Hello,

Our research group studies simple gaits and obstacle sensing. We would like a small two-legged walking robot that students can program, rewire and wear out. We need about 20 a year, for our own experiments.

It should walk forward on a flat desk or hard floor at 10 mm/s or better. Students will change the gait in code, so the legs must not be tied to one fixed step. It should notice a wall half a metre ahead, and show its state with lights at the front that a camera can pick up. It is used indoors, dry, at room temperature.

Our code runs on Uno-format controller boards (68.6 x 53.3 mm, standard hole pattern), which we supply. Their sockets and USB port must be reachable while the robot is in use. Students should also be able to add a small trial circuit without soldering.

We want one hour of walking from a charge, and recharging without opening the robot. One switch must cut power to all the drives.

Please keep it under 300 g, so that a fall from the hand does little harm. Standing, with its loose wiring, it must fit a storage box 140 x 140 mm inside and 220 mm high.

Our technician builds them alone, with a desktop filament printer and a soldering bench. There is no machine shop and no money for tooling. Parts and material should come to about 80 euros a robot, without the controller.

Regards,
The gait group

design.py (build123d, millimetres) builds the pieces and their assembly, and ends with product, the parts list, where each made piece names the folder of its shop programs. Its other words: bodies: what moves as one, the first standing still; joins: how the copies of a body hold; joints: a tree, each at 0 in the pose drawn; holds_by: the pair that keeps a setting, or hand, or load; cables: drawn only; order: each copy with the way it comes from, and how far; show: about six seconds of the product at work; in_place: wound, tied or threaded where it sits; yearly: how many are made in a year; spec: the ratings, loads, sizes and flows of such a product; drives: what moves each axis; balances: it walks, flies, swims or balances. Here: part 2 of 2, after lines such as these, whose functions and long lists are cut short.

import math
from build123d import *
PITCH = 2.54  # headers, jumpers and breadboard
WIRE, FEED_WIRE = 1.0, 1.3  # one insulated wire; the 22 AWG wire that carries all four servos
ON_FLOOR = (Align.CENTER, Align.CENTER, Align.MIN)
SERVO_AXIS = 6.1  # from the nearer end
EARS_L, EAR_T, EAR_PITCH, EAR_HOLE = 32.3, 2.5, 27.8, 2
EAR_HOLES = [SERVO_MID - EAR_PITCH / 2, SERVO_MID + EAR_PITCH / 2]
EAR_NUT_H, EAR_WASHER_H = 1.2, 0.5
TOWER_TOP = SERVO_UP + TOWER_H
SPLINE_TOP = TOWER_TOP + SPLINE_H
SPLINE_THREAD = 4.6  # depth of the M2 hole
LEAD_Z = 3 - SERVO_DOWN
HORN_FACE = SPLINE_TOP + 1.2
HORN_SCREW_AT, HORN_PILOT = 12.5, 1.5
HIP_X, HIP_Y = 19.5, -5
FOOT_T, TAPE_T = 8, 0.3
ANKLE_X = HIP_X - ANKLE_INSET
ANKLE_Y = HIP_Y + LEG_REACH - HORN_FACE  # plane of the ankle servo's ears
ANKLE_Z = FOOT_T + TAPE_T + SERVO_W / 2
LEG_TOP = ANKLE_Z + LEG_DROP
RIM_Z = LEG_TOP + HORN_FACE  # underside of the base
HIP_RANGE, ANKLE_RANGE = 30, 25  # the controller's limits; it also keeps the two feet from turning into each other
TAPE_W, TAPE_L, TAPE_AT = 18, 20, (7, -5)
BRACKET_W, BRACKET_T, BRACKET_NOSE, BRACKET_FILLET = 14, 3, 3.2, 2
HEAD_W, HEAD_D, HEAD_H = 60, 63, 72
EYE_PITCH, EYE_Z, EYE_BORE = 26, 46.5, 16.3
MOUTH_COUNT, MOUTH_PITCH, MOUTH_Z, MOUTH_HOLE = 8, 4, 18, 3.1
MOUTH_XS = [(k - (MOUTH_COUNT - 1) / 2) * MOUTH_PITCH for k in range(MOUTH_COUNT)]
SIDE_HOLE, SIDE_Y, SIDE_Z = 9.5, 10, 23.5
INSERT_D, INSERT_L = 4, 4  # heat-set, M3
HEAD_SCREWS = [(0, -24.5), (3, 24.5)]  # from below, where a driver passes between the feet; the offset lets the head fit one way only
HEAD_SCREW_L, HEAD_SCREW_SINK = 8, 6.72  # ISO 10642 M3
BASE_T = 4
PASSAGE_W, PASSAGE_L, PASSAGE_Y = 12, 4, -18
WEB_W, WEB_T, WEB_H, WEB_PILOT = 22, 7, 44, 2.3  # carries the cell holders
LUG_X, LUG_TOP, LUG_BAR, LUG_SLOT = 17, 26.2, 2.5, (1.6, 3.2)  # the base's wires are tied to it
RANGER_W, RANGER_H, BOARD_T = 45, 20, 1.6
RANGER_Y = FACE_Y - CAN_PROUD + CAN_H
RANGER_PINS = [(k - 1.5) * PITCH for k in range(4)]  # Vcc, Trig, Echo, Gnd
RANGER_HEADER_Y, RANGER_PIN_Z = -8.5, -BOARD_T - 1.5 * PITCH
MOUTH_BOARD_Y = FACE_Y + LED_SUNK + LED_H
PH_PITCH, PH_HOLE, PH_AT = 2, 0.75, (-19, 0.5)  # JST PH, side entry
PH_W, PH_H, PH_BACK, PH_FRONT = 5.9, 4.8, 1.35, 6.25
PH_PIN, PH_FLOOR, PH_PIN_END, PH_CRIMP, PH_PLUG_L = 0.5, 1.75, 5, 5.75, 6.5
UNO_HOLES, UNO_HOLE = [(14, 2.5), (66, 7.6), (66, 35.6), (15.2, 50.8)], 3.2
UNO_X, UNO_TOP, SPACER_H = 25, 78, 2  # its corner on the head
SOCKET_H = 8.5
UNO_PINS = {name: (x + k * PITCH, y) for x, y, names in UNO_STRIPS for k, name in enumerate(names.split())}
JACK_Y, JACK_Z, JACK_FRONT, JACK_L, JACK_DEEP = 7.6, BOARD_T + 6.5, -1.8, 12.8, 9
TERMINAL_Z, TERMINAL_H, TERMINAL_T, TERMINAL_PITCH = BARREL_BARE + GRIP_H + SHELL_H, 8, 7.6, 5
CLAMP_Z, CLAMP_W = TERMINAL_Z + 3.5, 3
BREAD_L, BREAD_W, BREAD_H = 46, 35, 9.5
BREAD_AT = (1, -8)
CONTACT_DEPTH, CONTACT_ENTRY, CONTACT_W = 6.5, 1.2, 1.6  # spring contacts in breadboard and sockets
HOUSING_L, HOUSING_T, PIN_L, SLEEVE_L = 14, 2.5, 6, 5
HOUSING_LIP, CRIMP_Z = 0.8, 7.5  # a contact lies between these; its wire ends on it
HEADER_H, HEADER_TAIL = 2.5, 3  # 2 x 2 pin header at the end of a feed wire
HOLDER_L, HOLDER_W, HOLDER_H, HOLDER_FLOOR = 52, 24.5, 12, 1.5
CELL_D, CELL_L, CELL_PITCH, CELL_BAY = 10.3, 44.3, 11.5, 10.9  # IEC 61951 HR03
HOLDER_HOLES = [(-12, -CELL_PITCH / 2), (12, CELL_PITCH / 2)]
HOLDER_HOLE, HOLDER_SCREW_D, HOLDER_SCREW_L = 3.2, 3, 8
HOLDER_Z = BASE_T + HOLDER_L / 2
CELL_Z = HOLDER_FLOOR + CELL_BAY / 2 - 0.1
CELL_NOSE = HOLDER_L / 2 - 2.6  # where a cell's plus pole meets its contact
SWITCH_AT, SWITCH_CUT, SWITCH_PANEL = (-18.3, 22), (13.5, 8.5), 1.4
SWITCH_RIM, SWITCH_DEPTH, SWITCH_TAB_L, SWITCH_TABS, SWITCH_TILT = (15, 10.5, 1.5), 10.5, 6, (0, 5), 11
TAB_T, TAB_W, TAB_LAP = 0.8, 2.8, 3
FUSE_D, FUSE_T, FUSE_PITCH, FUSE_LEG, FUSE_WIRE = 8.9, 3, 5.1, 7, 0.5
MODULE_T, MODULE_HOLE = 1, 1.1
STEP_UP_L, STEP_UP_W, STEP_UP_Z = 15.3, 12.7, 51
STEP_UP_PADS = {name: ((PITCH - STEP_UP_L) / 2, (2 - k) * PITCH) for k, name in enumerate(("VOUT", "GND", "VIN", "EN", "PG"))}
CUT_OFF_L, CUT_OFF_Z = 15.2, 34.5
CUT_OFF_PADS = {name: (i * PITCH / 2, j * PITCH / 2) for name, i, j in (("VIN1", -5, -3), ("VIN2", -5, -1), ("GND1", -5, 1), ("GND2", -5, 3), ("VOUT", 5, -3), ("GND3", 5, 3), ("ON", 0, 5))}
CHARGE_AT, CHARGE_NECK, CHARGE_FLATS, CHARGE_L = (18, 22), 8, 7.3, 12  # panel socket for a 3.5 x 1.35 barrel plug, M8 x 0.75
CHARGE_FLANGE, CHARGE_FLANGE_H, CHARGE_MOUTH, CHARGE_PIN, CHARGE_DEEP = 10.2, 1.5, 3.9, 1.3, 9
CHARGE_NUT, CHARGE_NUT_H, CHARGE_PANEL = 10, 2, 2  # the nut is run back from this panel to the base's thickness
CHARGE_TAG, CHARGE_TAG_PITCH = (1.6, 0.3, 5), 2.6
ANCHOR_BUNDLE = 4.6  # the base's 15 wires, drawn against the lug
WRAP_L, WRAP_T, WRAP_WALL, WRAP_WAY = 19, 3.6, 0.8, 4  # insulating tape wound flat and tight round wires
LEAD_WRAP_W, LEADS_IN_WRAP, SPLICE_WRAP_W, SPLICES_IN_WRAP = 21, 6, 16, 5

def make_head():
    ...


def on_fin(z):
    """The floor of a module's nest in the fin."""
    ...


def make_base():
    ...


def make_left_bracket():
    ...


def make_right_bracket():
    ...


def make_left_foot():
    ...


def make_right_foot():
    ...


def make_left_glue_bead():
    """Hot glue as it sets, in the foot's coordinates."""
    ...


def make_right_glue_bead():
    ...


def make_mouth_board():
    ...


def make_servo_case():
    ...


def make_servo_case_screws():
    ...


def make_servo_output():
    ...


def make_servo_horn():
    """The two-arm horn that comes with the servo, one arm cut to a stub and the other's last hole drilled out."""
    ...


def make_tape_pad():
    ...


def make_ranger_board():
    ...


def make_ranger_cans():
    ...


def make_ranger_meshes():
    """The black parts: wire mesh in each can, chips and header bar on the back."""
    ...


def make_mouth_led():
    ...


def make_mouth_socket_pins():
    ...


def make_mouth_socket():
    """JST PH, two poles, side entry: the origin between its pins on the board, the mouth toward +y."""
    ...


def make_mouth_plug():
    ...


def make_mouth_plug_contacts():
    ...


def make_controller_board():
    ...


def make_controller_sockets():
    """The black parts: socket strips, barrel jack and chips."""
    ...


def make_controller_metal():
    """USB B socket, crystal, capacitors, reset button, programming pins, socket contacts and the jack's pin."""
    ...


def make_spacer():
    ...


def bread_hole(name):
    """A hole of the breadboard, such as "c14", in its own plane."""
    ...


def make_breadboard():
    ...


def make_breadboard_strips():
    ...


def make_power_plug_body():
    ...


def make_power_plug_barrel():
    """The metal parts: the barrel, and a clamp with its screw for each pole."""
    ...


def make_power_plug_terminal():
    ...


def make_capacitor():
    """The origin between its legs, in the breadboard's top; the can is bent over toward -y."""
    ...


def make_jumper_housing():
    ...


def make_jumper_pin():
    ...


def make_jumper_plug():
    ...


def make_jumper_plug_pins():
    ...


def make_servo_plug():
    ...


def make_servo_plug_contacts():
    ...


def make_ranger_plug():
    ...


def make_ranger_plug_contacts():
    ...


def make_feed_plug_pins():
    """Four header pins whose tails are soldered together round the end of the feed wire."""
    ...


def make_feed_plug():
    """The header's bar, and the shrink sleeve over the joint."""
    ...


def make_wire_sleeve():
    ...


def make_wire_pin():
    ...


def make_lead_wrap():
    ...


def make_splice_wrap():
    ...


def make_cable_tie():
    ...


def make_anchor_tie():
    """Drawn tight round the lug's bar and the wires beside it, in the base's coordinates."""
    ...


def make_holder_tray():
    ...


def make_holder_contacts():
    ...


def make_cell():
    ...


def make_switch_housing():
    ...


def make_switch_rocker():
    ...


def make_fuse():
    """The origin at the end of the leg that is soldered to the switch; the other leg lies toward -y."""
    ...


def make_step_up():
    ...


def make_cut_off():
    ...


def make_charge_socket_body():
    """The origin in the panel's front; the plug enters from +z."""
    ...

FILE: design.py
def make_charge_socket_metal():
    """The centre pin, and the tags of sleeve, pin and switch; the last is not used."""
    with BuildPart() as metal:
        with Locations((0, 0, CHARGE_FLANGE_H - CHARGE_DEEP)):
            Cylinder(CHARGE_PIN / 2, CHARGE_DEEP - 1, align=ON_FLOOR)
        fillet(metal.edges().group_by(Axis.Z)[-1], 0.4)
        with Locations((0, 0, -CHARGE_L - CHARGE_TAG[2])), GridLocations(0, CHARGE_TAG_PITCH, 1, 3):
            Box(*CHARGE_TAG, align=ON_FLOOR)
        with Locations(Location((0, 0, -CHARGE_L - 0.65 * CHARGE_TAG[2]), (90, 0, 0))):
            Cylinder(0.45, CHARGE_NECK, mode=Mode.SUBTRACT)  # wire eyes
    return metal.part


def make_charge_socket_nut():
    with BuildPart() as nut:
        with BuildSketch(Plane.XY.offset(-CHARGE_PANEL)):
            RegularPolygon(CHARGE_NUT / 2, 6, major_radius=False, rotation=30)
            Circle(CHARGE_NECK / 2 + 0.02, mode=Mode.SUBTRACT)
        extrude(amount=-CHARGE_NUT_H)
    return nut.part


# ---------------------------------------------------------------- fasteners: the origin under the head, or in the top of a countersunk one, the shank toward -z


def screw(d, length, head_d, head_h, point=0):
    with BuildPart() as part:
        with BuildSketch(Plane.XZ) as half:
            tip = [(0.1 * d, -length), (d / 2, point - length)] if point else [(0.38 * d, -length), (d / 2, 0.12 * d - length)]
            Polygon((0, -length), *tip, (d / 2, 0), (head_d / 2, 0), (head_d / 2, head_h), (0, head_h), align=None)
            fillet(half.vertices().group_by(Axis.Y)[-1].sort_by(Axis.X)[-1], 0.55 * head_h)
        revolve(axis=Axis.Z)
        with Locations((0, 0, head_h)):  # cross recess
            Box(d, d / 4, head_h, mode=Mode.SUBTRACT)
            Box(d / 4, d, head_h, mode=Mode.SUBTRACT)
    return part.part


def make_ear_screw():
    return screw(2, 12, 4, 1.6)


def make_centre_screw():
    return screw(2, 8, 4, 1.6)


def make_horn_screw():
    return screw(2, 8, 3.8, 1.66, point=1.6)


def make_controller_screw():
    return screw(3, 8, 5.6, 2.4)


def make_head_screw():
    rim, length = HEAD_SCREW_SINK / 2, HEAD_SCREW_L
    with BuildPart() as part:
        with BuildSketch(Plane.XZ):
            Polygon((0, -length), (1.2, -length), (1.5, 0.3 - length), (1.5, 1.5 - rim), (rim, 0), (0, 0), align=None)
        revolve(axis=Axis.Z)
        with BuildSketch():  # hexagon socket
            RegularPolygon(1, 6, major_radius=False)
        extrude(amount=-1.3, mode=Mode.SUBTRACT)
    return part.part


def make_insert():
    with BuildPart() as insert:
        with BuildSketch():
            Circle(INSERT_D / 2)
            Circle(1.5, mode=Mode.SUBTRACT)
        extrude(amount=-INSERT_L)
    return insert.part


def make_holder_screw():
    d, length = HOLDER_SCREW_D, HOLDER_SCREW_L
    with BuildPart() as part:
        with BuildSketch(Plane.XZ):
            Polygon((0, -length), (0.1, -length), (d / 2, 1.2 * d - length), (d / 2, -d / 2), (d, 0), (0, 0), align=None)
        revolve(axis=Axis.Z)
        Box(d, d / 4, 1.6, mode=Mode.SUBTRACT)
        Box(d / 4, d, 1.6, mode=Mode.SUBTRACT)
    return part.part


def make_ear_washer():
    with BuildPart() as washer:  # DIN 127, pressed flat
        Cylinder(2.2, EAR_WASHER_H, align=ON_FLOOR)
        Hole(1.05)
        Box(2.2, 0.2, 2 * EAR_WASHER_H, align=(Align.MIN, Align.CENTER, Align.CENTER), mode=Mode.SUBTRACT)
    return washer.part


def make_ear_nut():
    with BuildPart() as nut:  # DIN 562; the servo's case keeps it from turning
        Box(4, 4, EAR_NUT_H, align=ON_FLOOR)
        chamfer(nut.edges().filter_by(Axis.Z), 0.1)
        Hole(1)
    return nut.part


# ---------------------------------------------------------------- places, left before right

X, Y, Z = Vector(1, 0, 0), Vector(0, 1, 0), Vector(0, 0, 1)
FLIP = Rot(180, 0, 0)
SIDES = (1, -1)


def frame(origin, x, z):
    """A place whose z axis is z and whose x axis lies as near to x as it can."""
    z = Vector(z).normalized()
    return Location(Plane(origin, Vector(x) - z * Vector(x).dot(z), z))


BODY_AT = Pos(0, 0, RIM_Z)
HIPS = [frame((s * HIP_X, HIP_Y, RIM_Z), -Y, -Z) for s in SIDES]
BRACKETS = [Pos(s * HIP_X, HIP_Y, LEG_TOP) for s in SIDES]
ANKLES = [frame((s * ANKLE_X, ANKLE_Y, ANKLE_Z), X * -s, Y) for s in SIDES]
ANKLE_HORNS = [frame((s * ANKLE_X, ANKLE_Y, ANKLE_Z), -Z, Y) for s in SIDES]
FEET = [Pos(s * ANKLE_X, ANKLE_Y, 0) for s in SIDES]
RANGER_AT = frame((0, RANGER_Y, RIM_Z + EYE_Z), X, -Y)
RANGER_PLUG_AT = RANGER_AT * frame((0, RANGER_HEADER_Y - 2, RANGER_PIN_Z), X, -Y)
MOUTH_AT = frame((0, MOUTH_BOARD_Y, RIM_Z + MOUTH_Z), -X, Y)
PH_PLACE = MOUTH_AT * Pos(*PH_AT, BOARD_T)
UNO_AT = frame((UNO_X, HEAD_D / 2 + SPACER_H, RIM_Z + UNO_TOP), -Z, Y)
POWER_PLUG_AT = Pos((UNO_AT * Pos(JACK_FRONT, JACK_Y, JACK_Z)).position)
BREAD_PLACE = Pos(*BREAD_AT, RIM_Z + HEAD_H)
HOLDERS = [frame((0, -s * WEB_T / 2, RIM_Z + HOLDER_Z), -Z, Y * -s) for s in SIDES]  # front, rear
CELLS = [holder * Location((way * (CELL_NOSE - CELL_L), way * CELL_PITCH / 2, CELL_Z), (0, 90 * way, 0)) for holder in HOLDERS for way in (-1, 1)]
SWITCH_PLACE = frame((*SWITCH_AT, RIM_Z), -X, -Z)
FUSE_AT = Pos((SWITCH_PLACE * Pos(SWITCH_TABS[1] + (TAB_T + FUSE_WIRE) / 2, 0, TAB_LAP - SWITCH_DEPTH - SWITCH_TAB_L)).position)
STEP_UP_PLACE, CUT_OFF_PLACE = (BODY_AT * Location(on_fin(z)) for z in (STEP_UP_Z, CUT_OFF_Z))
CHARGE_PLACE = BODY_AT * Pos(*CHARGE_AT) * FLIP
HEAD_SCREW_PLACES = [BODY_AT * Pos(x, y) * FLIP for x, y in HEAD_SCREWS]


def on_bread(name):
    return BREAD_PLACE * Pos(*bread_hole(name), BREAD_H)


def on_uno(name):
    return UNO_AT * Pos(*UNO_PINS[name], BOARD_T + SOCKET_H)


# ---------------------------------------------------------------- harness

ACROSS = Vector(-0.75, 0.66, 0)  # square to the plane in which the loose wires arch
ANCHOR = Vector(LUG_X + ANCHOR_BUNDLE / 2, 0, RIM_Z + LUG_TOP - ANCHOR_BUNDLE / 2)  # the middle of the wires in the anchor tie
TRUNK = [(22.5, 6.5, 74), (HEAD_W / 2 - 1, SIDE_Y, RIM_Z + SIDE_Z), (39, 21, 75.5), (48, 32, 79.5), (53, 38.3, 83.6), (56, 42, 86), (58, 44.5, 88)]
TRUNK_FAN = [1, 1, 1.5, 1.4, 1.1, 1, 1]  # the wires spread between the hole and the tie
TIE_AT = frame(TRUNK[-2], ACROSS, Vector(TRUNK[-1]) - Vector(TRUNK[-3]))
LEAD_WRAP_AT = frame((53, 57, 137), (9, 11, 15), (-10, -10, 15))
SPLICE_WRAP_AT = frame((25.5, 0.5, 141.5), (2, 3, 15), (-13, -13, 7))
PLUG_PAIRS = [frame((49, 26, 141), (-6, 1, -6), (9, 8, -7)), frame((38, 44, 162), (-1, -1, -2), (7, 8, -8))]  # hips, ankles
SERVO_PLUGS = [pair * Pos(0, s * (HOUSING_T / 2 + 0.4), 0) for pair in PLUG_PAIRS for s in SIDES]
JUMPER_PLUGS = [plug * FLIP for plug in SERVO_PLUGS]

# Breadboard strips: 4.8 V on columns 2 and 3, ground on 15 and 16, the capacitor on 7 and 8; behind the channel 5 V on 12, ground on 13
SERVO_PLUS, SERVO_MINUS = ["a2", "a3", "b2", "b3"], ["a15", "a16", "b15", "b16"]
FEEDS = [on_bread(name) * Pos(PITCH / 2, PITCH / 2) for name in ("d2", "d15")]  # each has two pins in each of its two strips
LINKS = [("c3", "c7", "red"), ("c8", "c15", "black")]
CAPACITOR_AT = on_bread("e7") * Pos(PITCH / 2, 0, 0)
RANGER_SUPPLY, UNO_SUPPLY = ["g12", "g13"], ["j12", "j13"]
SERVO_SIGNALS, RANGER_SIGNALS, MOUTH_SIGNALS, SUPPLY_PINS = ["D11", "D10", "D6", "D5"], ["D8", "D7"], ["D3", "GND3"], ["5V", "GND1"]
BREAD_JUMPERS = [on_bread(name) for name in SERVO_PLUS + SERVO_MINUS]
UNO_JUMPERS = [on_uno(name) for name in SERVO_SIGNALS + RANGER_SIGNALS + MOUTH_SIGNALS]
BREAD_WIRE_PINS = [on_bread(name) for name in RANGER_SUPPLY + UNO_SUPPLY]
UNO_WIRE_PINS = [on_uno(name) for name in SUPPLY_PINS]
COLOURS = {"brown": "#4a2318", "red": "#b3201c", "orange": "#d9661c", "blue": "#1c2350", "black": "#141414"}


def spot(place, x=0, y=0, z=0):
    return (place * Pos(x, y, z)).position


def tangents(path):
    path = [Vector(p) for p in path]
    steps = [(b - a).normalized() for a, b in zip(path, path[1:])]
    return [steps[0], *((a + b).normalized() for a, b in zip(steps, steps[1:])), steps[-1]]


def beside(path, a, b=0):
    """A wire's way beside the middle of its bundle, a wires across and b wires up."""
    return [spot(frame(p, ACROSS, t), a * WIRE, b * WIRE) for p, t in zip(path, tangents(path))]


def in_trunk(a, b):
    return [spot(frame(p, ACROSS, t), a * WIRE, b * WIRE * fan) for p, t, fan in zip(TRUNK, tangents(TRUNK), TRUNK_FAN)]


def in_anchor(a, b):
    """A wire's way through the anchor tie, a wires toward the lug and b wires up."""
    return [ANCHOR + Vector(-a * WIRE, y, b * WIRE) for y in (-3, 1.5)]


def ribbon(path, k, start, end):
    """Wire k of a flat lead that lies along start where it begins and twists evenly until it lies along end."""
    ways, flats = tangents(path), []
    for t in ways:
        start = (start - t * start.dot(t)).normalized()
        flats.append(start)
    twist = math.degrees(math.atan2(start.cross(end).dot(ways[-1]), start.dot(end)))
    return [Vector(p) + flat.rotate(Axis((0, 0, 0), t), twist * i / (len(path) - 1)) * k * WIRE for i, (p, t, flat) in enumerate(zip(path, ways, flats))]


def out_of(place, x=0, heights=(CRIMP_Z, HOUSING_L, HOUSING_L + 3.2)):
    """The first points of a wire that leaves a plug."""
    return [spot(place, x, 0, z) for z in heights]


def into(place, x=0):
    return out_of(place, x)[::-1]


def into_sleeve(place):
    return out_of(place, 0, (SLEEVE_L, SLEEVE_L + 4))[::-1]


def wire(colour, path, bodies=(), d=WIRE):
    """bodies: what the first points are on; the others are on the body."""
    on = [*bodies, *["body"] * (len(path) - len(bodies))]
    rounded = lambda v: [round(c, 2) for c in Vector(v)]
    return {"d": d, "finish": f"{COLOURS[colour]} plastic", "through": [[name, rounded(p), rounded(t)] for name, p, t in zip(on, path, tangents(path))]}


def servo_leads():
    """Three wires from each servo, through the anchor tie, the side hole and the outer tie, to its plug."""
    # The leads are 250 long; what the hips' leads have to spare lies folded in the head and isn't drawn
    wires = []
    loose = [(62, 46, 100), (64, 46, 112), (64, 43, 122)]
    taped = [(60.5, 51.5, 99), (62, 58, 111), (63.3, 63, 124), *(spot(LEAD_WRAP_AT, LEADS_IN_WRAP, 0, z) for z in (-WRAP_L / 2, 0, WRAP_L / 2))]
    inside = [
        [(20, -15.5, 65.5), (20.5, -15, 70.5), (20.8, -10, 74.5)],
        [(-17, -17, 63), (-8, -18, 62.5), (6, -18, 63), (15.3, -16.3, 66), (19, -11.5, 73.5)],
        [(0.5, PASSAGE_Y, RIM_Z), (0.8, PASSAGE_Y, RIM_Z + BASE_T), (5, -18, 59.5), (13, -17.3, 65.5), (17, -11, 73)],
        [(-3, PASSAGE_Y, RIM_Z), (-2.5, PASSAGE_Y, RIM_Z + BASE_T), (2, -18.5, 60.5), (11.5, -17.5, 67), (16, -11.5, 73.5)],
    ]
    loops = [[], [], [(5.5, -17, 15), (6, -25, 22), (7.5, -29, 31), (3.5, -25, 41)], [(-5.5, -16.5, 13.8), (-6, -26, 16.5), (-6.5, -29.5, 25), (-6, -26.5, 37), (-4.3, -21.5, 45)]]
    for n, (servo, plug) in enumerate(zip(HIPS + ANKLES, SERVO_PLUGS)):
        foot = [] if n < 2 else [("left foot", "right foot")[n - 2]] * 3
        for k, colour in ((1, "brown"), (0, "red"), (-1, "orange")):
            start = [spot(servo, SERVO_AXIS + x, 0, LEAD_Z) for x in (-0.9, 1.5)]
            first = ribbon([*start, *loops[n], *inside[n], ANCHOR], k, Plane(servo).y_dir * (1, 1, -1, 1)[n], Z)[:-1]
            outside = in_anchor(n - 1.5, k + 0.7) + in_trunk(n - 1.5, k + 1) + beside(loose if n < 2 else taped, n % 2 - 0.5, k)
            wires.append(wire(colour, first + outside + into(plug, k * PITCH), foot))
    return wires


def servo_jumpers():
    """From each servo's plug: ground and 4.8 V to the breadboard, the pulse to the controller."""
    wires = []
    for n, plug in enumerate(JUMPER_PLUGS):
        minus, plus, pin = on_bread(SERVO_MINUS[n]), on_bread(SERVO_PLUS[n]), on_uno(SERVO_SIGNALS[n])
        lift = 2 * n + (0 if n < 2 else 6)
        wires.append(wire("black", [*out_of(plug, PITCH), spot(minus, 6, 7, 30 + lift), spot(minus, 0, 0, 25), *into(minus)]))
        wires.append(wire("red", [*out_of(plug), (20, 9 + 3 * n, 166 + lift), (-1, -4 + 2 * n, 168 + lift), spot(plus, 3, 3, 25), *into(plus)]))
        arch = [(26, 14 + 2 * n, 166), (19, 38, 176 - 2 * n)] if n < 2 else [(21, 36, 180 + 2 * n - 4), (17, 52, 178 + 2 * n - 4)]
        fall = [(15 + n, 63, 163), (12 + n, 66, 151 - 5 * n), (1 + n, 68, 135 - 9 * n), spot(pin, -9, -6, 24.5)]
        wires.append(wire("blue", [*out_of(plug, -PITCH), *arch, *fall, *into(pin)]))
    return wires


def other_wires():
    """The ranger's and the mouth's wires run from the head to the head, past the anchor tie, and so come off with it."""
    high = [(56.5, 48, 95.5), (54.5, 51, 105), (49, 51, 119), (41, 47, 131), (35, 39, 139)]
    low = [(55.5, 49.5, 93.5), (41, 52, 101), (24, 57, 107), (7, 63, 107)]
    wires = []
    for k, x in enumerate(RANGER_PINS):
        over = beside([(11, -18.3, 68.5), (14.2, -17, 75), (18, -14, 81), (23.5, -8, 81), (25, -1, 76)], 0, (k - 1.5) / 2)
        inside = [*out_of(RANGER_PLUG_AT, x), (x / 2 + 5, -18.5, 66), *over, (25, 5.5, 73), *in_trunk(k - 1.5, -1)[1:]]
        if k in (0, 3):  # 5 V and ground, lengthened under the tape
            splice = [(32.5, 22, 144), *(spot(SPLICE_WRAP_AT, SPLICES_IN_WRAP, 0, z) for z in (-WRAP_L / 2, 0, WRAP_L / 2)), (16, -7.5, 152.5), (11.5, -6.5, 151.5), (10, -3, 146.5)]
            wires.append(wire("blue", inside + beside(high + splice, k // 3 - 0.5) + into_sleeve(on_bread(RANGER_SUPPLY[k // 3]))))
        else:
            pin = on_uno(RANGER_SIGNALS[k - 1])
            wires.append(wire("blue", inside + beside(low, k - 1) + [spot(pin, -7, -8, 24), *into(pin)]))
    for k, name in enumerate(MOUTH_SIGNALS):
        start = [spot(PH_PLACE, (0.5 - k) * PH_PITCH, y, PH_H / 2) for y in (PH_CRIMP, PH_FLOOR + PH_PLUG_L, PH_FRONT + 5.5)]
        inside = [*start, (21 + k, -17, 87), (23.5 + k, -10, 86), (25.5 + k, -2, 76), (25 + k, 5, 71.8), *in_trunk(k - 1.5, -2)[1:]]
        wires.append(wire(("blue", "black")[k], inside + beside(low, k + 2) + [spot(on_uno(name), -4, -8, 23), *into(on_uno(name))]))
    for k, (name, hole) in enumerate(zip(SUPPLY_PINS, UNO_SUPPLY)):
        arch = beside([(23, 57.5, 99), (24, 59, 120), (22, 60, 138), (20, 58, 157), (17, 50, 179), (12, 26, 180), (12, 9, 160)], 0, 1.2 * k)
        pin = on_uno(name)
        wires.append(wire(("blue", "black")[k], [spot(pin, 0, 0, SLEEVE_L), spot(pin, -0.3, 0, SLEEVE_L + 3 + k), *arch, *into_sleeve(on_bread(hole))]))
    for a, b, colour in LINKS:
        a, b = on_bread(a).position, on_bread(b).position
        wires.append(wire(colour, [a - Z * CONTACT_ENTRY, a + Z * 1.2, a + (b - a) * 0.3 + Z * 5.5, a + (b - a) * 0.7 + Z * 5.5, b + Z * 1.2, b - Z * CONTACT_ENTRY]))
    return wires + supply_wires(high)


def supply_wires(high):
    """Cells in series, through fuse and switch to the two modules, and on to the servo rail and the barrel plug."""
    end = lambda holder, way, y=0: [spot(holder, -HOLDER_L / 2 - x, way * CELL_PITCH / 2 + y, CELL_Z) for x in (0, 3)]
    tab = lambda k: [spot(SWITCH_PLACE, SWITCH_TABS[k], 0.9 * k, -SWITCH_DEPTH - SWITCH_TAB_L - z) for z in (0, 3)]
    tag = lambda k: [spot(CHARGE_PLACE, 0, -k * CHARGE_TAG_PITCH, -CHARGE_L - CHARGE_TAG[2] - z) for z in (0, 3)]  # centre pin, sleeve
    step_up = lambda name: [spot(STEP_UP_PLACE, *STEP_UP_PADS[name], MODULE_T + z) for z in (0, 3)]
    cut_off = lambda name: [spot(CUT_OFF_PLACE, *CUT_OFF_PADS[name], MODULE_T + z) for z in (0, 3)]
    entry = lambda k, x=0: [spot(POWER_PLUG_AT, x, (k - 0.5) * TERMINAL_PITCH, z) for z in (CLAMP_Z + CLAMP_W / 2, TERMINAL_Z + TERMINAL_H + 3)]
    rise = lambda k: [*beside(high, 2.5 - k), (28, 40 + 3 * k, 152), (28.3, 39 + 5 * k, 170.5), (23, 39 + 5 * k, 177)]
    fall = lambda k: [spot(FEEDS[k], 11 - 10 * k, 14, 40), spot(FEEDS[k], 2 - k, 3, 27), *out_of(FEEDS[k], 0, (HOUSING_L + 3.2, HOUSING_L, HEADER_H + HEADER_TAIL))]
    down = lambda x, a: [(x, -4, 100), (x, -9, 84), (x + 1.5, -8.5, 75.5), *in_anchor(a, -1.5)]
    front, rear = HOLDERS
    fuse = [spot(FUSE_AT, x, -FUSE_PITCH, z) for x, z in ((4, 12), (3, 5), (FUSE_WIRE, 1.5))]
    feeds = [
        ("red", [*end(front, -1), (-5.8, -5, 113), (-5.8, 5, 113), *end(rear, 1)[::-1]]),
        ("red", [*end(rear, -1), (2, 14, 113), (-9, 17.5, 108), (-18, 17.5, 90), *fuse]),
        ("red", [*tab(0), (-17, 18, 75), (-19, 12, 77.5), (-21.5, 8, 80), *cut_off("VIN1")[::-1]]),
        ("red", [*cut_off("VOUT"), (-22.5, -8, 85), (-23, -9, 100), (-19, -6, 113), (-7, -1, 117), (8, -1, 114), *down(14.5, 1.3), *in_trunk(2.55, -0.5), *beside(high, 2, 1.2), (27, 33, 156), (12, 22, 172), *fall(0)]),
        ("black", [*end(front, 1, -0.6), (10, -9, 112), (15, -7, 108), *down(16, 0), *in_trunk(0.6, -2.15), *rise(1), *entry(1, 0.7)[::-1]]),
        ("black", [*entry(1, -0.7), (14, 36, 177), *fall(1)]),
    ]
    others = [
        ("black", [*end(front, 1, 0.6), (0, -14, 113), (-12, -15, 111), (-19, -13, 100), (-21, -9.5, 91), *cut_off("GND3")[::-1]]),
        ("red", [*cut_off("VIN2"), (-22, 9, 87), (-22.5, 9.5, 93), (-22, 9, 98.5), *step_up("VIN")[::-1]]),
        ("black", [*cut_off("GND2"), (-23, 6.3, 91.5), (-24.5, 6.3, 96.5), (-23, 6.3, 101.5), *step_up("GND")[::-1]]),
        ("blue", [*cut_off("ON"), (-23.5, 1, 94), (-24.8, 3, 99), (-23, 5, 104.5), *step_up("VOUT")[::-1]]),
        ("red", [*step_up("VOUT"), (-21.5, 5.5, 110), (-18, 4, 115), (-7, 2, 117), (9, 1, 114), *down(17.5, -1.3), *in_trunk(1.7, -1.95), *rise(0), *entry(0)[::-1]]),
        ("red", [*tag(0), (13, 20, 74), (7, 18, 74), (-8, 18, 73), (-16, 23, 73), (-20.5, 24.5, 72.5), *tab(1)[::-1]]),
        ("black", [*tag(1), (16, 22, 76), (7, 18, 80), (-12, 18, 85), (-20.5, 11, 86.5), *cut_off("GND1")[::-1]]),
    ]
    return [wire(*way, d=FEED_WIRE) for way in feeds] + [wire(*way) for way in others]


if __name__ == "__main__":
    servo_case, case_screws, servo_output, horn = make_servo_case(), make_servo_case_screws(), make_servo_output(), make_servo_horn()
    ear_screw, ear_nut, centre_screw, horn_screw = make_ear_screw(), make_ear_nut(), make_centre_screw(), make_horn_screw()
    tape_pad, led, spacer, controller_screw = make_tape_pad(), make_mouth_led(), make_spacer(), make_controller_screw()
    ear_washer, insert, head_screw, feed_plug, feed_pins = make_ear_washer(), make_insert(), make_head_screw(), make_feed_plug(), make_feed_plug_pins()
    tray, strips, cell, holder_screw = make_holder_tray(), make_holder_contacts(), make_cell(), make_holder_screw()
    servo_plug, servo_contacts, jumper_plug, jumper_plug_pins = make_servo_plug(), make_servo_plug_contacts(), make_jumper_plug(), make_jumper_plug_pins()
    jumper_housing, jumper_pin, wire_sleeve, wire_pin = make_jumper_housing(), make_jumper_pin(), make_wire_sleeve(), make_wire_pin()
    assembly = Compound(children=[
        BODY_AT * make_base(),  # Base-1
        BODY_AT * make_head(),  # Head-1
        BRACKETS[0] * make_left_bracket(),  # Left bracket-1
        BRACKETS[1] * make_right_bracket(),  # Right bracket-1
        FEET[0] * make_left_foot(),  # Left foot-1
        FEET[1] * make_right_foot(),  # Right foot-1
        *[place * servo_case for place in HIPS + ANKLES],  # Servo case
        *[place * case_screws for place in HIPS + ANKLES],  # Servo case screws
        *[place * servo_output for place in HIPS + ANKLE_HORNS],  # Servo output
        *[place * horn for place in HIPS + ANKLE_HORNS],  # Servo horn
        *[place * Pos(0, 0, HORN_FACE + BRACKET_T) * centre_screw for place in HIPS + ANKLE_HORNS],  # Centre screw
        *[place * Pos(-HORN_SCREW_AT, 0, HORN_FACE + BRACKET_T) * horn_screw for place in HIPS + ANKLE_HORNS],  # Horn screw
        *[place * Pos(x, 0, -BASE_T) * FLIP * ear_washer for place in HIPS for x in EAR_HOLES],  # Ear washer
        *[place * Pos(x, 0, -BASE_T - EAR_WASHER_H) * FLIP * ear_screw for place in HIPS for x in EAR_HOLES],  # Ear screw
        *[place * Pos(x, 0, EAR_T) * ear_nut for place in HIPS for x in EAR_HOLES],  # Ear nut
        *[place * Pos(s * TAPE_AT[0], TAPE_AT[1], FOOT_T) * tape_pad for s, place in zip(SIDES, FEET)],  # Tape pad
        FEET[0] * make_left_glue_bead(),  # Left glue bead-1
        FEET[1] * make_right_glue_bead(),  # Right glue bead-1
        RANGER_AT * make_ranger_board(),  # Ranger board-1
        RANGER_AT * make_ranger_cans(),  # Ranger cans-1
        RANGER_AT * make_ranger_meshes(),  # Ranger meshes-1
        RANGER_PLUG_AT * make_ranger_plug(),  # Ranger plug-1
        RANGER_PLUG_AT * make_ranger_plug_contacts(),  # Ranger plug contacts-1
        MOUTH_AT * make_mouth_board(),  # Mouth board-1
        *[MOUTH_AT * Pos(x, 0, 0) * FLIP * led for x in MOUTH_XS],  # Mouth LED
        PH_PLACE * make_mouth_socket(),  # Mouth socket-1
        PH_PLACE * make_mouth_socket_pins(),  # Mouth socket pins-1
        PH_PLACE * make_mouth_plug(),  # Mouth plug-1
        PH_PLACE * make_mouth_plug_contacts(),  # Mouth plug contacts-1
        UNO_AT * make_controller_board(),  # Controller board-1
        UNO_AT * make_controller_sockets(),  # Controller sockets-1
        UNO_AT * make_controller_metal(),  # Controller metal-1
        *[UNO_AT * Pos(x, y, -SPACER_H) * insert for x, y in UNO_HOLES[:3]],  # Insert
        *[UNO_AT * Pos(x, y, -SPACER_H) * spacer for x, y in UNO_HOLES[:3]],  # Spacer
        *[UNO_AT * Pos(x, y, BOARD_T) * controller_screw for x, y in UNO_HOLES[:3]],  # Controller screw
        *[place * Pos(0, 0, -BASE_T) * insert for place in HEAD_SCREW_PLACES],  # Insert
        *[place * head_screw for place in HEAD_SCREW_PLACES],  # Head screw
        POWER_PLUG_AT * make_power_plug_body(),  # Power plug body-1
        POWER_PLUG_AT * make_power_plug_barrel(),  # Power plug barrel-1
        POWER_PLUG_AT * make_power_plug_terminal(),  # Power plug terminal-1
        BREAD_PLACE * make_breadboard(),  # Breadboard-1
        BREAD_PLACE * make_breadboard_strips(),  # Breadboard strips-1
        CAPACITOR_AT * make_capacitor(),  # Capacitor-1
        *[place * jumper_housing for place in BREAD_JUMPERS + UNO_JUMPERS],  # Jumper housing
        *[place * jumper_pin for place in BREAD_JUMPERS + UNO_JUMPERS],  # Jumper pin
        *[place * feed_plug for place in FEEDS],  # Feed plug
        *[place * feed_pins for place in FEEDS],  # Feed plug pins
        *[place * wire_sleeve for place in BREAD_WIRE_PINS + UNO_WIRE_PINS],  # Wire sleeve
        *[place * wire_pin for place in BREAD_WIRE_PINS + UNO_WIRE_PINS],  # Wire pin
        *[place * servo_plug for place in SERVO_PLUGS],  # Servo plug
        *[place * servo_contacts for place in SERVO_PLUGS],  # Servo plug contacts
        *[place * jumper_plug for place in JUMPER_PLUGS],  # Jumper plug
        *[place * jumper_plug_pins for place in JUMPER_PLUGS],  # Jumper plug pins
        LEAD_WRAP_AT * make_lead_wrap(),  # Lead wrap-1
        SPLICE_WRAP_AT * make_splice_wrap(),  # Splice wrap-1
        TIE_AT * make_cable_tie(),  # Cable tie-1
        BODY_AT * make_anchor_tie(),  # Anchor tie-1
        *[place * tray for place in HOLDERS],  # Battery holder tray
        *[place * strips for place in HOLDERS],  # Battery holder contacts
        *[place * Pos(x, y, HOLDER_FLOOR) * holder_screw for place in HOLDERS for x, y in HOLDER_HOLES],  # Holder screw
        *[place * cell for place in CELLS],  # Cell
        SWITCH_PLACE * make_switch_housing(),  # Power switch housing-1
        SWITCH_PLACE * make_switch_rocker(),  # Power switch rocker-1
        FUSE_AT * make_fuse(),  # Fuse-1
        STEP_UP_PLACE * make_step_up(),  # Step-up module-1
        CUT_OFF_PLACE * make_cut_off(),  # Cut-off module-1
        CHARGE_PLACE * make_charge_socket_body(),  # Charge socket body-1
        CHARGE_PLACE * make_charge_socket_metal(),  # Charge socket metal-1
        CHARGE_PLACE * Pos(0, 0, CHARGE_PANEL - BASE_T) * make_charge_socket_nut(),  # Charge socket nut-1
    ])


def copies(name, *numbers):
    return [f"{name}-{n}" for n in numbers]


def printed(folder):
    return {"folder": folder, "material": "PLA", "finish": "white plastic"}


def bought(name, material, finish, grams, **more):
    return {"bought": name, "material": material, "finish": finish, "grams": grams, **more}


def connector(name, housing, metal, grams, material="PA6", finish="black plastic"):
    """The two pieces of a bought connector, with the grams of each."""
    return {housing: bought(name, material, finish, grams[0]), metal: bought(name, "brass", "nickel", grams[1])}


def put(names, way, travel):
    return {"put": names, "from": [round(c, 3) for c in Vector(way)], "travel": travel}


def axis_of(place):
    return Plane(place).z_dir


def servo(n):
    return [f"Servo case-{n}", f"Servo case screws-{n}", f"Servo output-{n}"]


def leg_steps(n, side):
    """Horns onto the bracket, the bracket onto its hip, then the foot with its servo into the ankle horn."""
    bracket = {"group": f"{side} leg", "steps": [
        {"put": [f"{side.title()} bracket-1"]},
        put([f"Servo horn-{n}"], Z, 10), put([f"Horn screw-{n}"], -Z, 30),
        put([f"Servo horn-{n + 2}"], -Y, 30), put([f"Horn screw-{n + 2}"], Y, 15)]}
    foot = {"group": f"{side} foot", "steps": [
        {"put": [f"{side.title()} foot-1"]},
        put([f"Tape pad-{n}"], Z, 20), put(servo(n + 2), Z, 20), {"put": [f"{side.title()} glue bead-1"], "in_place": "poured"}]}
    return [bracket, put([f"@{side} leg"], -Z, 15), put([f"Centre screw-{n}"], -Z, 30), foot, put([f"@{side} foot"], -Y, 60), put([f"Centre screw-{n + 2}"], Y, 15)]


def pose(hips, left, right, seconds):
    return {"move": {"left hip": hips, "right hip": hips, "left ankle": left, "right ankle": right}, "seconds": seconds}


def walk(swings):
    """Each step rolls the weight onto one foot, the left first, turns both hips and rolls back."""
    moves = []
    for n, (before, after) in enumerate(zip(swings, swings[1:])):
        lean = LEANS[n % 2]
        ankles = (lean + PUSH, lean) if n % 2 else (-lean, -lean - PUSH)
        moves += [pose(before, *ankles, ROLL_TIME), pose(after, *ankles, SWING_TIME), pose(after, 0, 0, ROLL_TIME)]
    return moves


SERVO = "hobby servo SG90 micro 9 g, plastic gears, potentiometer feedback, 4.8 to 6 V, 0.18 N m"
RANGER = "ultrasonic ranger module HC-SR04, 5 V, 3 mA"
CONTROLLER = "controller board Arduino Uno R3, ATmega328P, 6 to 20 V"
BREADBOARD = "solderless breadboard, 170 points, 1 A a contact, adhesive back"
POWER_PLUG = "DC barrel plug 5.5 x 2.1 with screw terminals, 24 V 3 A"
HOLDER = "battery holder 2 x AAA, 52 x 24.5 x 12, with retaining lips, leads"
SWITCH = "rectangular rocker switch 15 x 10.5, cut-out 13.5 x 8.5, 1-pole, 3 A"
CHARGE_SOCKET = "DC barrel socket, panel 3.5 x 1.35, M8, 12 V 1 A"
TIE = "cable tie 2.5 x 100, nylon, 80 N"
LEDS, FOUR = copies("Mouth LED", *range(1, MOUTH_COUNT + 1)), (1, 2, 3, 4)
JUMPER_ENDS = [[f"Jumper housing-{n + 1}", f"Jumper pin-{n + 1}"] for n in range(len(BREAD_JUMPERS + UNO_JUMPERS))]
WIRE_ENDS = [[f"Wire sleeve-{n + 1}", f"Wire pin-{n + 1}"] for n in range(len(BREAD_WIRE_PINS + UNO_WIRE_PINS))]
FEED_ENDS = [[f"Feed plug-{n}", f"Feed plug pins-{n}"] for n in (1, 2)]
BREAD_ENDS = FEED_ENDS + JUMPER_ENDS[: len(BREAD_JUMPERS)] + WIRE_ENDS[: len(BREAD_WIRE_PINS)]
UNO_ENDS = JUMPER_ENDS[len(BREAD_JUMPERS) :] + WIRE_ENDS[len(BREAD_WIRE_PINS) :]
LEGS = list(zip((1, 2), ("left", "right"), SIDES))
STRIDE, PUSH = 20, 10  # the gait: hip swing, and how much further than the standing ankle the pushing one rolls
LEANS = (12, 14)  # roll of the standing ankle, left and right; the weight lies 1.4 left of the middle, and so comes 4 inside either sole
ROLL_TIME, SWING_TIME = 0.3, 0.4  # seconds; a left and a right step take 2

product = {
    "name": "A small printed walking robot",
    "yearly": 20,
    "pieces": {
        "Head": printed("head"),
        "Base": printed("base"),
        "Left bracket": printed("left_bracket"),
        "Right bracket": printed("right_bracket"),
        "Left foot": printed("left_foot"),
        "Right foot": printed("right_foot"),
        "Mouth board": {"folder": "mouth_board", "material": "FR4", "finish": "green plastic"},
        "Servo case": bought(SERVO, "PC", "#14227d plastic", 8.2),
        "Servo case screws": bought(SERVO, "steel", "zinc steel", 0.4),
        "Servo output": bought(SERVO, "acetal (POM)", "white plastic", 0.4, threads=[{"male": False, "d": 2, "pitch": 0.4, "from": [0, 0, SPLINE_TOP], "to": [0, 0, SPLINE_TOP - SPLINE_THREAD]}]),
        "Servo horn": bought("servo horn, two arms, 21-tooth spline 4.8", "PA6", "white plastic", 0.3),
        "Centre screw": {"bought": "ISO7045 M2x8"},
        "Horn screw": {"bought": "TAPPING 2x8", "finish": "blackened steel"},

        "Ear screw": {"bought": "ISO7045 M2x12"},
        "Ear washer": bought("spring lock washer DIN127 M2", "spring steel", "zinc steel", 0.04),
        "Ear nut": bought("square nut DIN562 M2", "steel", "zinc steel", 0.12, threads=[{"male": False, "d": 2, "pitch": 0.4, "from": [0, 0, 0], "to": [0, 0, EAR_NUT_H]}]),
        "Tape pad": bought("double-sided adhesive tape 18 x 20 x 0.3", "acrylic", "white plastic", 0.1),
        **{f"{side.title()} glue bead": bought("hot-melt glue, EVA resin, from a 7 mm stick", "EVA resin", "#d5dee6 plastic", 0.4) for n, side, s in LEGS},
        "Ranger board": bought(RANGER, "FR4", "#1b3f8f paint", 3),
        "Ranger cans": bought(RANGER, "aluminium", "aluminium", 3.4),
        "Ranger meshes": bought(RANGER, "PA6", "black plastic", 0.6),
        **connector("Dupont socket 1 x 4, 2.54 mm, 3 A", "Ranger plug", "Ranger plug contacts", (0.3, 0.4)),
        "Mouth LED": bought("LED 3 mm, red, clear lens, 2 V 20 mA", "epoxy", "clear", 0.1),
        **connector("JST PH socket S2B-PH-K, 2 poles, 2 A", "Mouth socket", "Mouth socket pins", (0.13, 0.04), finish="white plastic"),
        **connector("JST PH plug PHR-2, 2 poles, 2 A", "Mouth plug", "Mouth plug contacts", (0.1, 0.07), finish="white plastic"),
        "Controller board": bought(CONTROLLER, "FR4", "#164a63 paint", 11.5),
        "Controller sockets": bought(CONTROLLER, "PBT", "black plastic", 8.5),
        "Controller metal": bought(CONTROLLER, "steel", "nickel", 5),
        "Spacer": bought("round spacer M3 x 2, bore 3.2, outside 6, nylon", "PA6", "natural white nylon", 0.05),
        "Insert": {"bought": "INSERT M3x4"},
        "Controller screw": {"bought": "ISO7045 M3x8"},
        "Head screw": {"bought": "ISO10642 M3x8"},
        "Power plug body": bought(POWER_PLUG, "PVC", "black plastic", 2.6),
        "Power plug barrel": bought(POWER_PLUG, "brass", "nickel", 1.2),
        "Power plug terminal": bought(POWER_PLUG, "PA6", "#3f8f5a plastic", 1.7),
        "Breadboard": bought(BREADBOARD, "ABS", "#e4e4f0 plastic", 8),
        "Breadboard strips": bought(BREADBOARD, "brass", "nickel", 5),
        "Capacitor": bought("electrolytic capacitor 470 uF 10 V, 6.3 x 11", "aluminium", "black plastic", 0.6),
        **connector("Dupont jumper pin 1 x 1, 2.54 mm, 3 A", "Jumper housing", "Jumper pin", (0.06, 0.11)),
        **connector("pin header 2 x 2, 2.54 mm, 3 A a pin, under a shrink sleeve", "Feed plug", "Feed plug pins", (0.2, 0.35)),
        **connector("jumper wire pin with sleeve, 1 A", "Wire sleeve", "Wire pin", (0.025, 0.03), material="PVC"),
        **connector("servo lead socket, JR type, 1 x 3, 2.54 mm, 3 A", "Servo plug", "Servo plug contacts", (0.2, 0.3)),
        **connector("Dupont pin plug 1 x 3, 2.54 mm, 3 A", "Jumper plug", "Jumper plug pins", (0.2, 0.33)),
        "Lead wrap": bought("insulating tape 19 mm, wound round two servo leads", "PVC", "black plastic", 1.3),
        "Splice wrap": bought("insulating tape 19 mm, wound round two splices", "PVC", "black plastic", 1),
        "Cable tie": bought(TIE, "pa66", "natural white nylon", 0.3, flexible=True),
        "Anchor tie": bought(TIE, "pa66", "natural white nylon", 0.3, flexible=True),
        "Battery holder tray": bought(HOLDER, "PP", "black plastic", 4.4),
        "Battery holder contacts": bought(HOLDER, "spring steel", "nickel", 0.8, flexible=True),
        "Holder screw": {"bought": "WOOD 3x8"},
        "Cell": bought("NiMH cell AAA HR03, 1.2 V 0.8 Ah", "steel", "nickel", 12),
        "Power switch housing": bought(SWITCH, "pa66", "black plastic", 1.4),
        "Power switch rocker": bought(SWITCH, "pa66", "black plastic", 0.5),
        "Fuse": bought("resettable fuse (PTC), radial, 30 V, holds 1.1 A, trips at 2.2 A", "epoxy", "#c9a227 plastic", 0.4),
        "Step-up module": bought("step-up converter module with low-voltage cut-off, Pololu S9V11MACMA, 2 to 16 V in, 1.5 A, set to 7.5 V out and to stop at 4.0 V", "FR4", "green plastic", 0.8),
        "Cut-off module": bought("MOSFET power module with ON input, Pololu 2810, 2 to 16 V, 3 A steady", "FR4", "green plastic", 0.6),
        "Charge socket body": bought(CHARGE_SOCKET, "pa6, glass-filled", "black plastic", 0.79, threads=[{"male": True, "d": CHARGE_NECK, "pitch": 0.75, "from": [0, 0, -CHARGE_L], "to": [0, 0, 0]}]),
        "Charge socket metal": bought(CHARGE_SOCKET, "brass, nickel-plated", "nickel", 0.18),
        "Charge socket nut": bought(CHARGE_SOCKET, "brass, nickel-plated", "nickel", 0.62, threads=[{"male": False, "d": CHARGE_NECK, "pitch": 0.75, "from": [0, 0, -CHARGE_PANEL - CHARGE_NUT_H], "to": [0, 0, -CHARGE_PANEL]}]),
    },
    "bodies": {
        "body": ["Base-1", "Head-1"],
        **{f"{side} leg": [f"{side.title()} bracket-1", *(f"{name}-{k}" for name in ("Servo output", "Servo horn", "Centre screw", "Horn screw") for k in (n, n + 2))] for n, side, s in LEGS},
        **{f"{side} foot": [f"{side.title()} foot-1", f"Tape pad-{n}", f"{side.title()} glue bead-1", *servo(n + 2)[:2]] for n, side, s in LEGS},
        "rocker": ["Power switch rocker-1"],
    },
    "joins": [
        ["Power switch housing-1", "Base-1", "snap"],
        ["Fuse-1", "Power switch housing-1", "solder"],
        ["Step-up module-1", "Base-1", "glue"],
        ["Cut-off module-1", "Base-1", "glue"],
        ["Anchor tie-1", "Base-1", "tie"],
        # The knurled inserts are melted in with a soldering iron, and their screws take a drop of thread lock
        *[[name, "Head-1", "press"] for name in copies("Insert", 1, 2, 3, 4, 5)],
        # Stall torque shears the glue in the walls' channels by 0.11 MPa, walking by 0.06; hot melt bears 1 and more
        *[[glue, other, "glue"] for n, side, s in LEGS for glue in (f"Tape pad-{n}", f"{side.title()} glue bead-1") for other in (f"{side.title()} foot-1", f"Servo case-{n + 2}")],
        *[[f"Cell-{n}", f"Battery holder tray-{(n + 1) // 2}", "snap"] for n in FOUR],
        *[[name, "Controller board-1", "solder"] for name in ("Controller sockets-1", "Controller metal-1")],
        # The eye bores centre the ranger, and nests the mouth board and the modules; a dab of hot glue, which isn't drawn, keeps each there
        ["Ranger cans-1", "Head-1", "glue"],
        # Every plugged pair is held by spring contacts and pulls apart by hand
        ["Ranger plug contacts-1", "Ranger cans-1", "press"],
        ["Mouth board-1", "Head-1", "glue"],
        *[[name, "Mouth board-1", "solder"] for name in [*LEDS, "Mouth socket pins-1"]],
        ["Mouth plug-1", "Mouth socket-1", "press"],
        ["Breadboard-1", "Head-1", "glue"],
        # The plug's body and the pins' sleeves come moulded on from their maker
        *[["Power plug barrel-1", other, "press"] for other in ("Power plug body-1", "Controller sockets-1")],
        ["Capacitor-1", "Breadboard strips-1", "press"],
        *[[sleeve, pin, "press"] for sleeve, pin in WIRE_ENDS],
        *[[pin, "Breadboard strips-1", "press"] for housing, pin in BREAD_ENDS],
        *[[pin, "Controller metal-1", "press"] for housing, pin in UNO_ENDS],
        *[[f"Jumper plug pins-{n}", f"Servo plug contacts-{n}", "press"] for n in FOUR],
    ],
    "joints": [
        *[{"name": f"{side} hip", "type": "hinge", "on": "body", "moves": f"{side} leg", "at": [s * HIP_X, HIP_Y, RIM_Z - TOWER_TOP], "axis": [0, 0, 1], "range": [-HIP_RANGE, HIP_RANGE]} for n, side, s in LEGS],
        *[{"name": f"{side} ankle", "type": "hinge", "on": f"{side} leg", "moves": f"{side} foot", "at": [s * ANKLE_X, ANKLE_Y + TOWER_TOP, ANKLE_Z], "axis": [0, 1, 0], "range": [-ANKLE_RANGE, ANKLE_RANGE]} for n, side, s in LEGS],
        {"name": "power", "type": "hinge", "on": "body", "moves": "rocker", "at": [*SWITCH_AT, RIM_Z - SWITCH_RIM[2] / 2], "axis": [0, 1, 0], "range": [0, 2 * SWITCH_TILT], "holds_by": ["Power switch rocker-1", "Power switch housing-1"]},
    ],
    "drives": [
        # Stall torque and free speed at 4.8 V, and a third of stall for steady use; walking asks 0.02, and 0.09 for moments
        {"joint": f"{side} {joint}", "by": [f"Servo case-{k}", f"Servo output-{k}"], "rated": 0.06, "peak": 0.18, "speed": 600, "brake": False}
        for n, side, s in LEGS for joint, k in (("hip", n), ("ankle", n + 2))
    ],
    "balances": True,
    # Rails
    #   4.8 V, 0.6 A walking, 2.3 A peak, in 22 AWG: four NiMH AAA cells in series -> fuse (holds 1.1 A, trips at 2.2) -> power switch (3 A; it stops all drives)
    #     -> cut-off module (3 A) -> feed plugs -> breadboard columns 2 and 3 (ground 15 and 16), with 470 uF -> four servos, 0.7 A each at stall
    #     Each strip has two feed pins and two servos, so that no contact of the breadboard (1 A) carries more than 0.7 A
    #     Cells, fuse, contacts and wires have 0.4 ohm: the rail drops 0.3 V in walking, and 0.6 V as two servos start; the controller starts no more than two at once
    #   7.5 V, 70 mA: power switch -> step-up module -> terminals of the barrel plug -> the controller's jack, and the cut-off module's ON pad
    #     At 4.0 V, which is 1.0 V a cell, the step-up module stops, and with it controller and servo rail; under 0.1 mA then flows, until the cells have 4.6 V again
    #   Charging, with the power switch off: an outside charger for four NiMH cells (0.3 A, 3 h) -> socket under the base, centre plus -> fuse -> cells
    #   5 V, 20 mA: the controller's regulator -> breadboard column 12 (ground 13) -> ranger
    # Cells, servo rail and controller share their ground at the barrel plug's minus terminal
    # Each servo holds its own bridge and potentiometer; its lead is brown ground, red 4.8 V, orange pulse
    #   left hip D11, right hip D10, left ankle D6, right ankle D5; the controller trims each neutral by up to half a spline tooth
    # Ranger: Trig D8, Echo D7. Mouth: D3 and ground, eight lamps of 2 mA each
    "cables": servo_leads() + servo_jumpers() + other_wires(),
    "order": [
        {"put": ["Base-1"]},
        put(["Charge socket body-1", "Charge socket metal-1"], -Z, 20), put(["Charge socket nut-1"], Z, 16),
        put(["Battery holder tray-1", "Battery holder contacts-1"], -Y, 30), put(copies("Holder screw", 1, 2), -Y, 30),
        put(["Battery holder tray-2", "Battery holder contacts-2"], Y, 30), put(copies("Holder screw", 3, 4), Y, 30),
        put(["Power switch housing-1", "Power switch rocker-1"], -Z, 20), put(["Fuse-1"], Z, 10), put(["Step-up module-1", "Cut-off module-1"], -X, 15),
        put(servo(1), X, 20), put(servo(2), -X, 20),
        # Each nut is held under its ear while the screw is turned into it
        put(copies("Ear washer", *FOUR), Z, 60), put(copies("Ear screw", *FOUR), Z, 60), put(copies("Ear nut", *FOUR), -Z, 12),
        *leg_steps(1, "left"), *leg_steps(2, "right"),
        put(copies("Cell", 1, 2), -Y, 25), put(copies("Cell", 3, 4), Y, 25),
        {"group": "mouth", "steps": [{"put": ["Mouth board-1"]}, *(put([name], -Y, 8) for name in LEDS), put(["Mouth socket-1", "Mouth socket pins-1"], Y, 8), put(["Mouth plug-1", "Mouth plug contacts-1"], Z, 10)]},
        {"group": "ranger", "steps": [{"put": ["Ranger board-1", "Ranger cans-1", "Ranger meshes-1"]}, put(["Ranger plug-1", "Ranger plug contacts-1"], -Z, 10)]},
        {"group": "head", "steps": [
            {"put": ["Head-1"]},
            put(copies("Insert", 1, 2, 3), Y, 8), put(copies("Insert", 4, 5), -Z, 10),
            {"put": ["@mouth"], "path": [[0, 14, 0], [0, 0, -35]]},
            {"put": ["@ranger"], "path": [[0, 20, 0], [0, 0, -65]]},
            put(copies("Spacer", 1, 2, 3), Y, 8),
            put(["Controller board-1", "Controller sockets-1", "Controller metal-1"], Y, 20),
            put(copies("Controller screw", 1, 2, 3), Y, 25),
            put(["Breadboard-1", "Breadboard strips-1"], Z, 15)]},
        # The wires are no steps of their own: their plugs go through the passage and the side hole one by one before the head closes
        # The cells are charged in place; for new ones, the last steps are undone and the head comes right off, its own wires with it
        {"put": ["Anchor tie-1"], "in_place": "tied"},
        put(["@head"], Z, 70), put(copies("Head screw", 1, 2), -Z, 55),
        put(["Power plug body-1", "Power plug barrel-1", "Power plug terminal-1"], Z, 15),
        put(["Capacitor-1"], Z, 10), *(put(end, Z, 25) for end in BREAD_ENDS), *(put(end, Y, 25) for end in UNO_ENDS),
        *[step for n, plug in zip(FOUR, SERVO_PLUGS) for step in (
            put([f"Servo plug-{n}", f"Servo plug contacts-{n}"], axis_of(plug), 10), put([f"Jumper plug-{n}", f"Jumper plug pins-{n}"], -axis_of(plug), 10))],
        {"put": ["Lead wrap-1", "Splice wrap-1"], "in_place": "wound"},
        {"put": ["Cable tie-1"], "in_place": "tied"},
    ],
    "show": [
        {"move": {"power": 2 * SWITCH_TILT}, "seconds": 0.3},
        {"light": True, "seconds": 0.3},
        *walk([0, -STRIDE, STRIDE, -STRIDE, STRIDE, -STRIDE, 0]),
    ],
    # grams: an estimate, 190 for the robot and 60 for cells, holders and switch
    "spec": {"grams": 250, "volts": 4.8, "watts": 3, "run_hours": 1, "loads": [{"joint": f"{side} {joint}", "newton_metres": 0.18} for n, side, s in LEGS for joint in ("hip", "ankle")]},
}
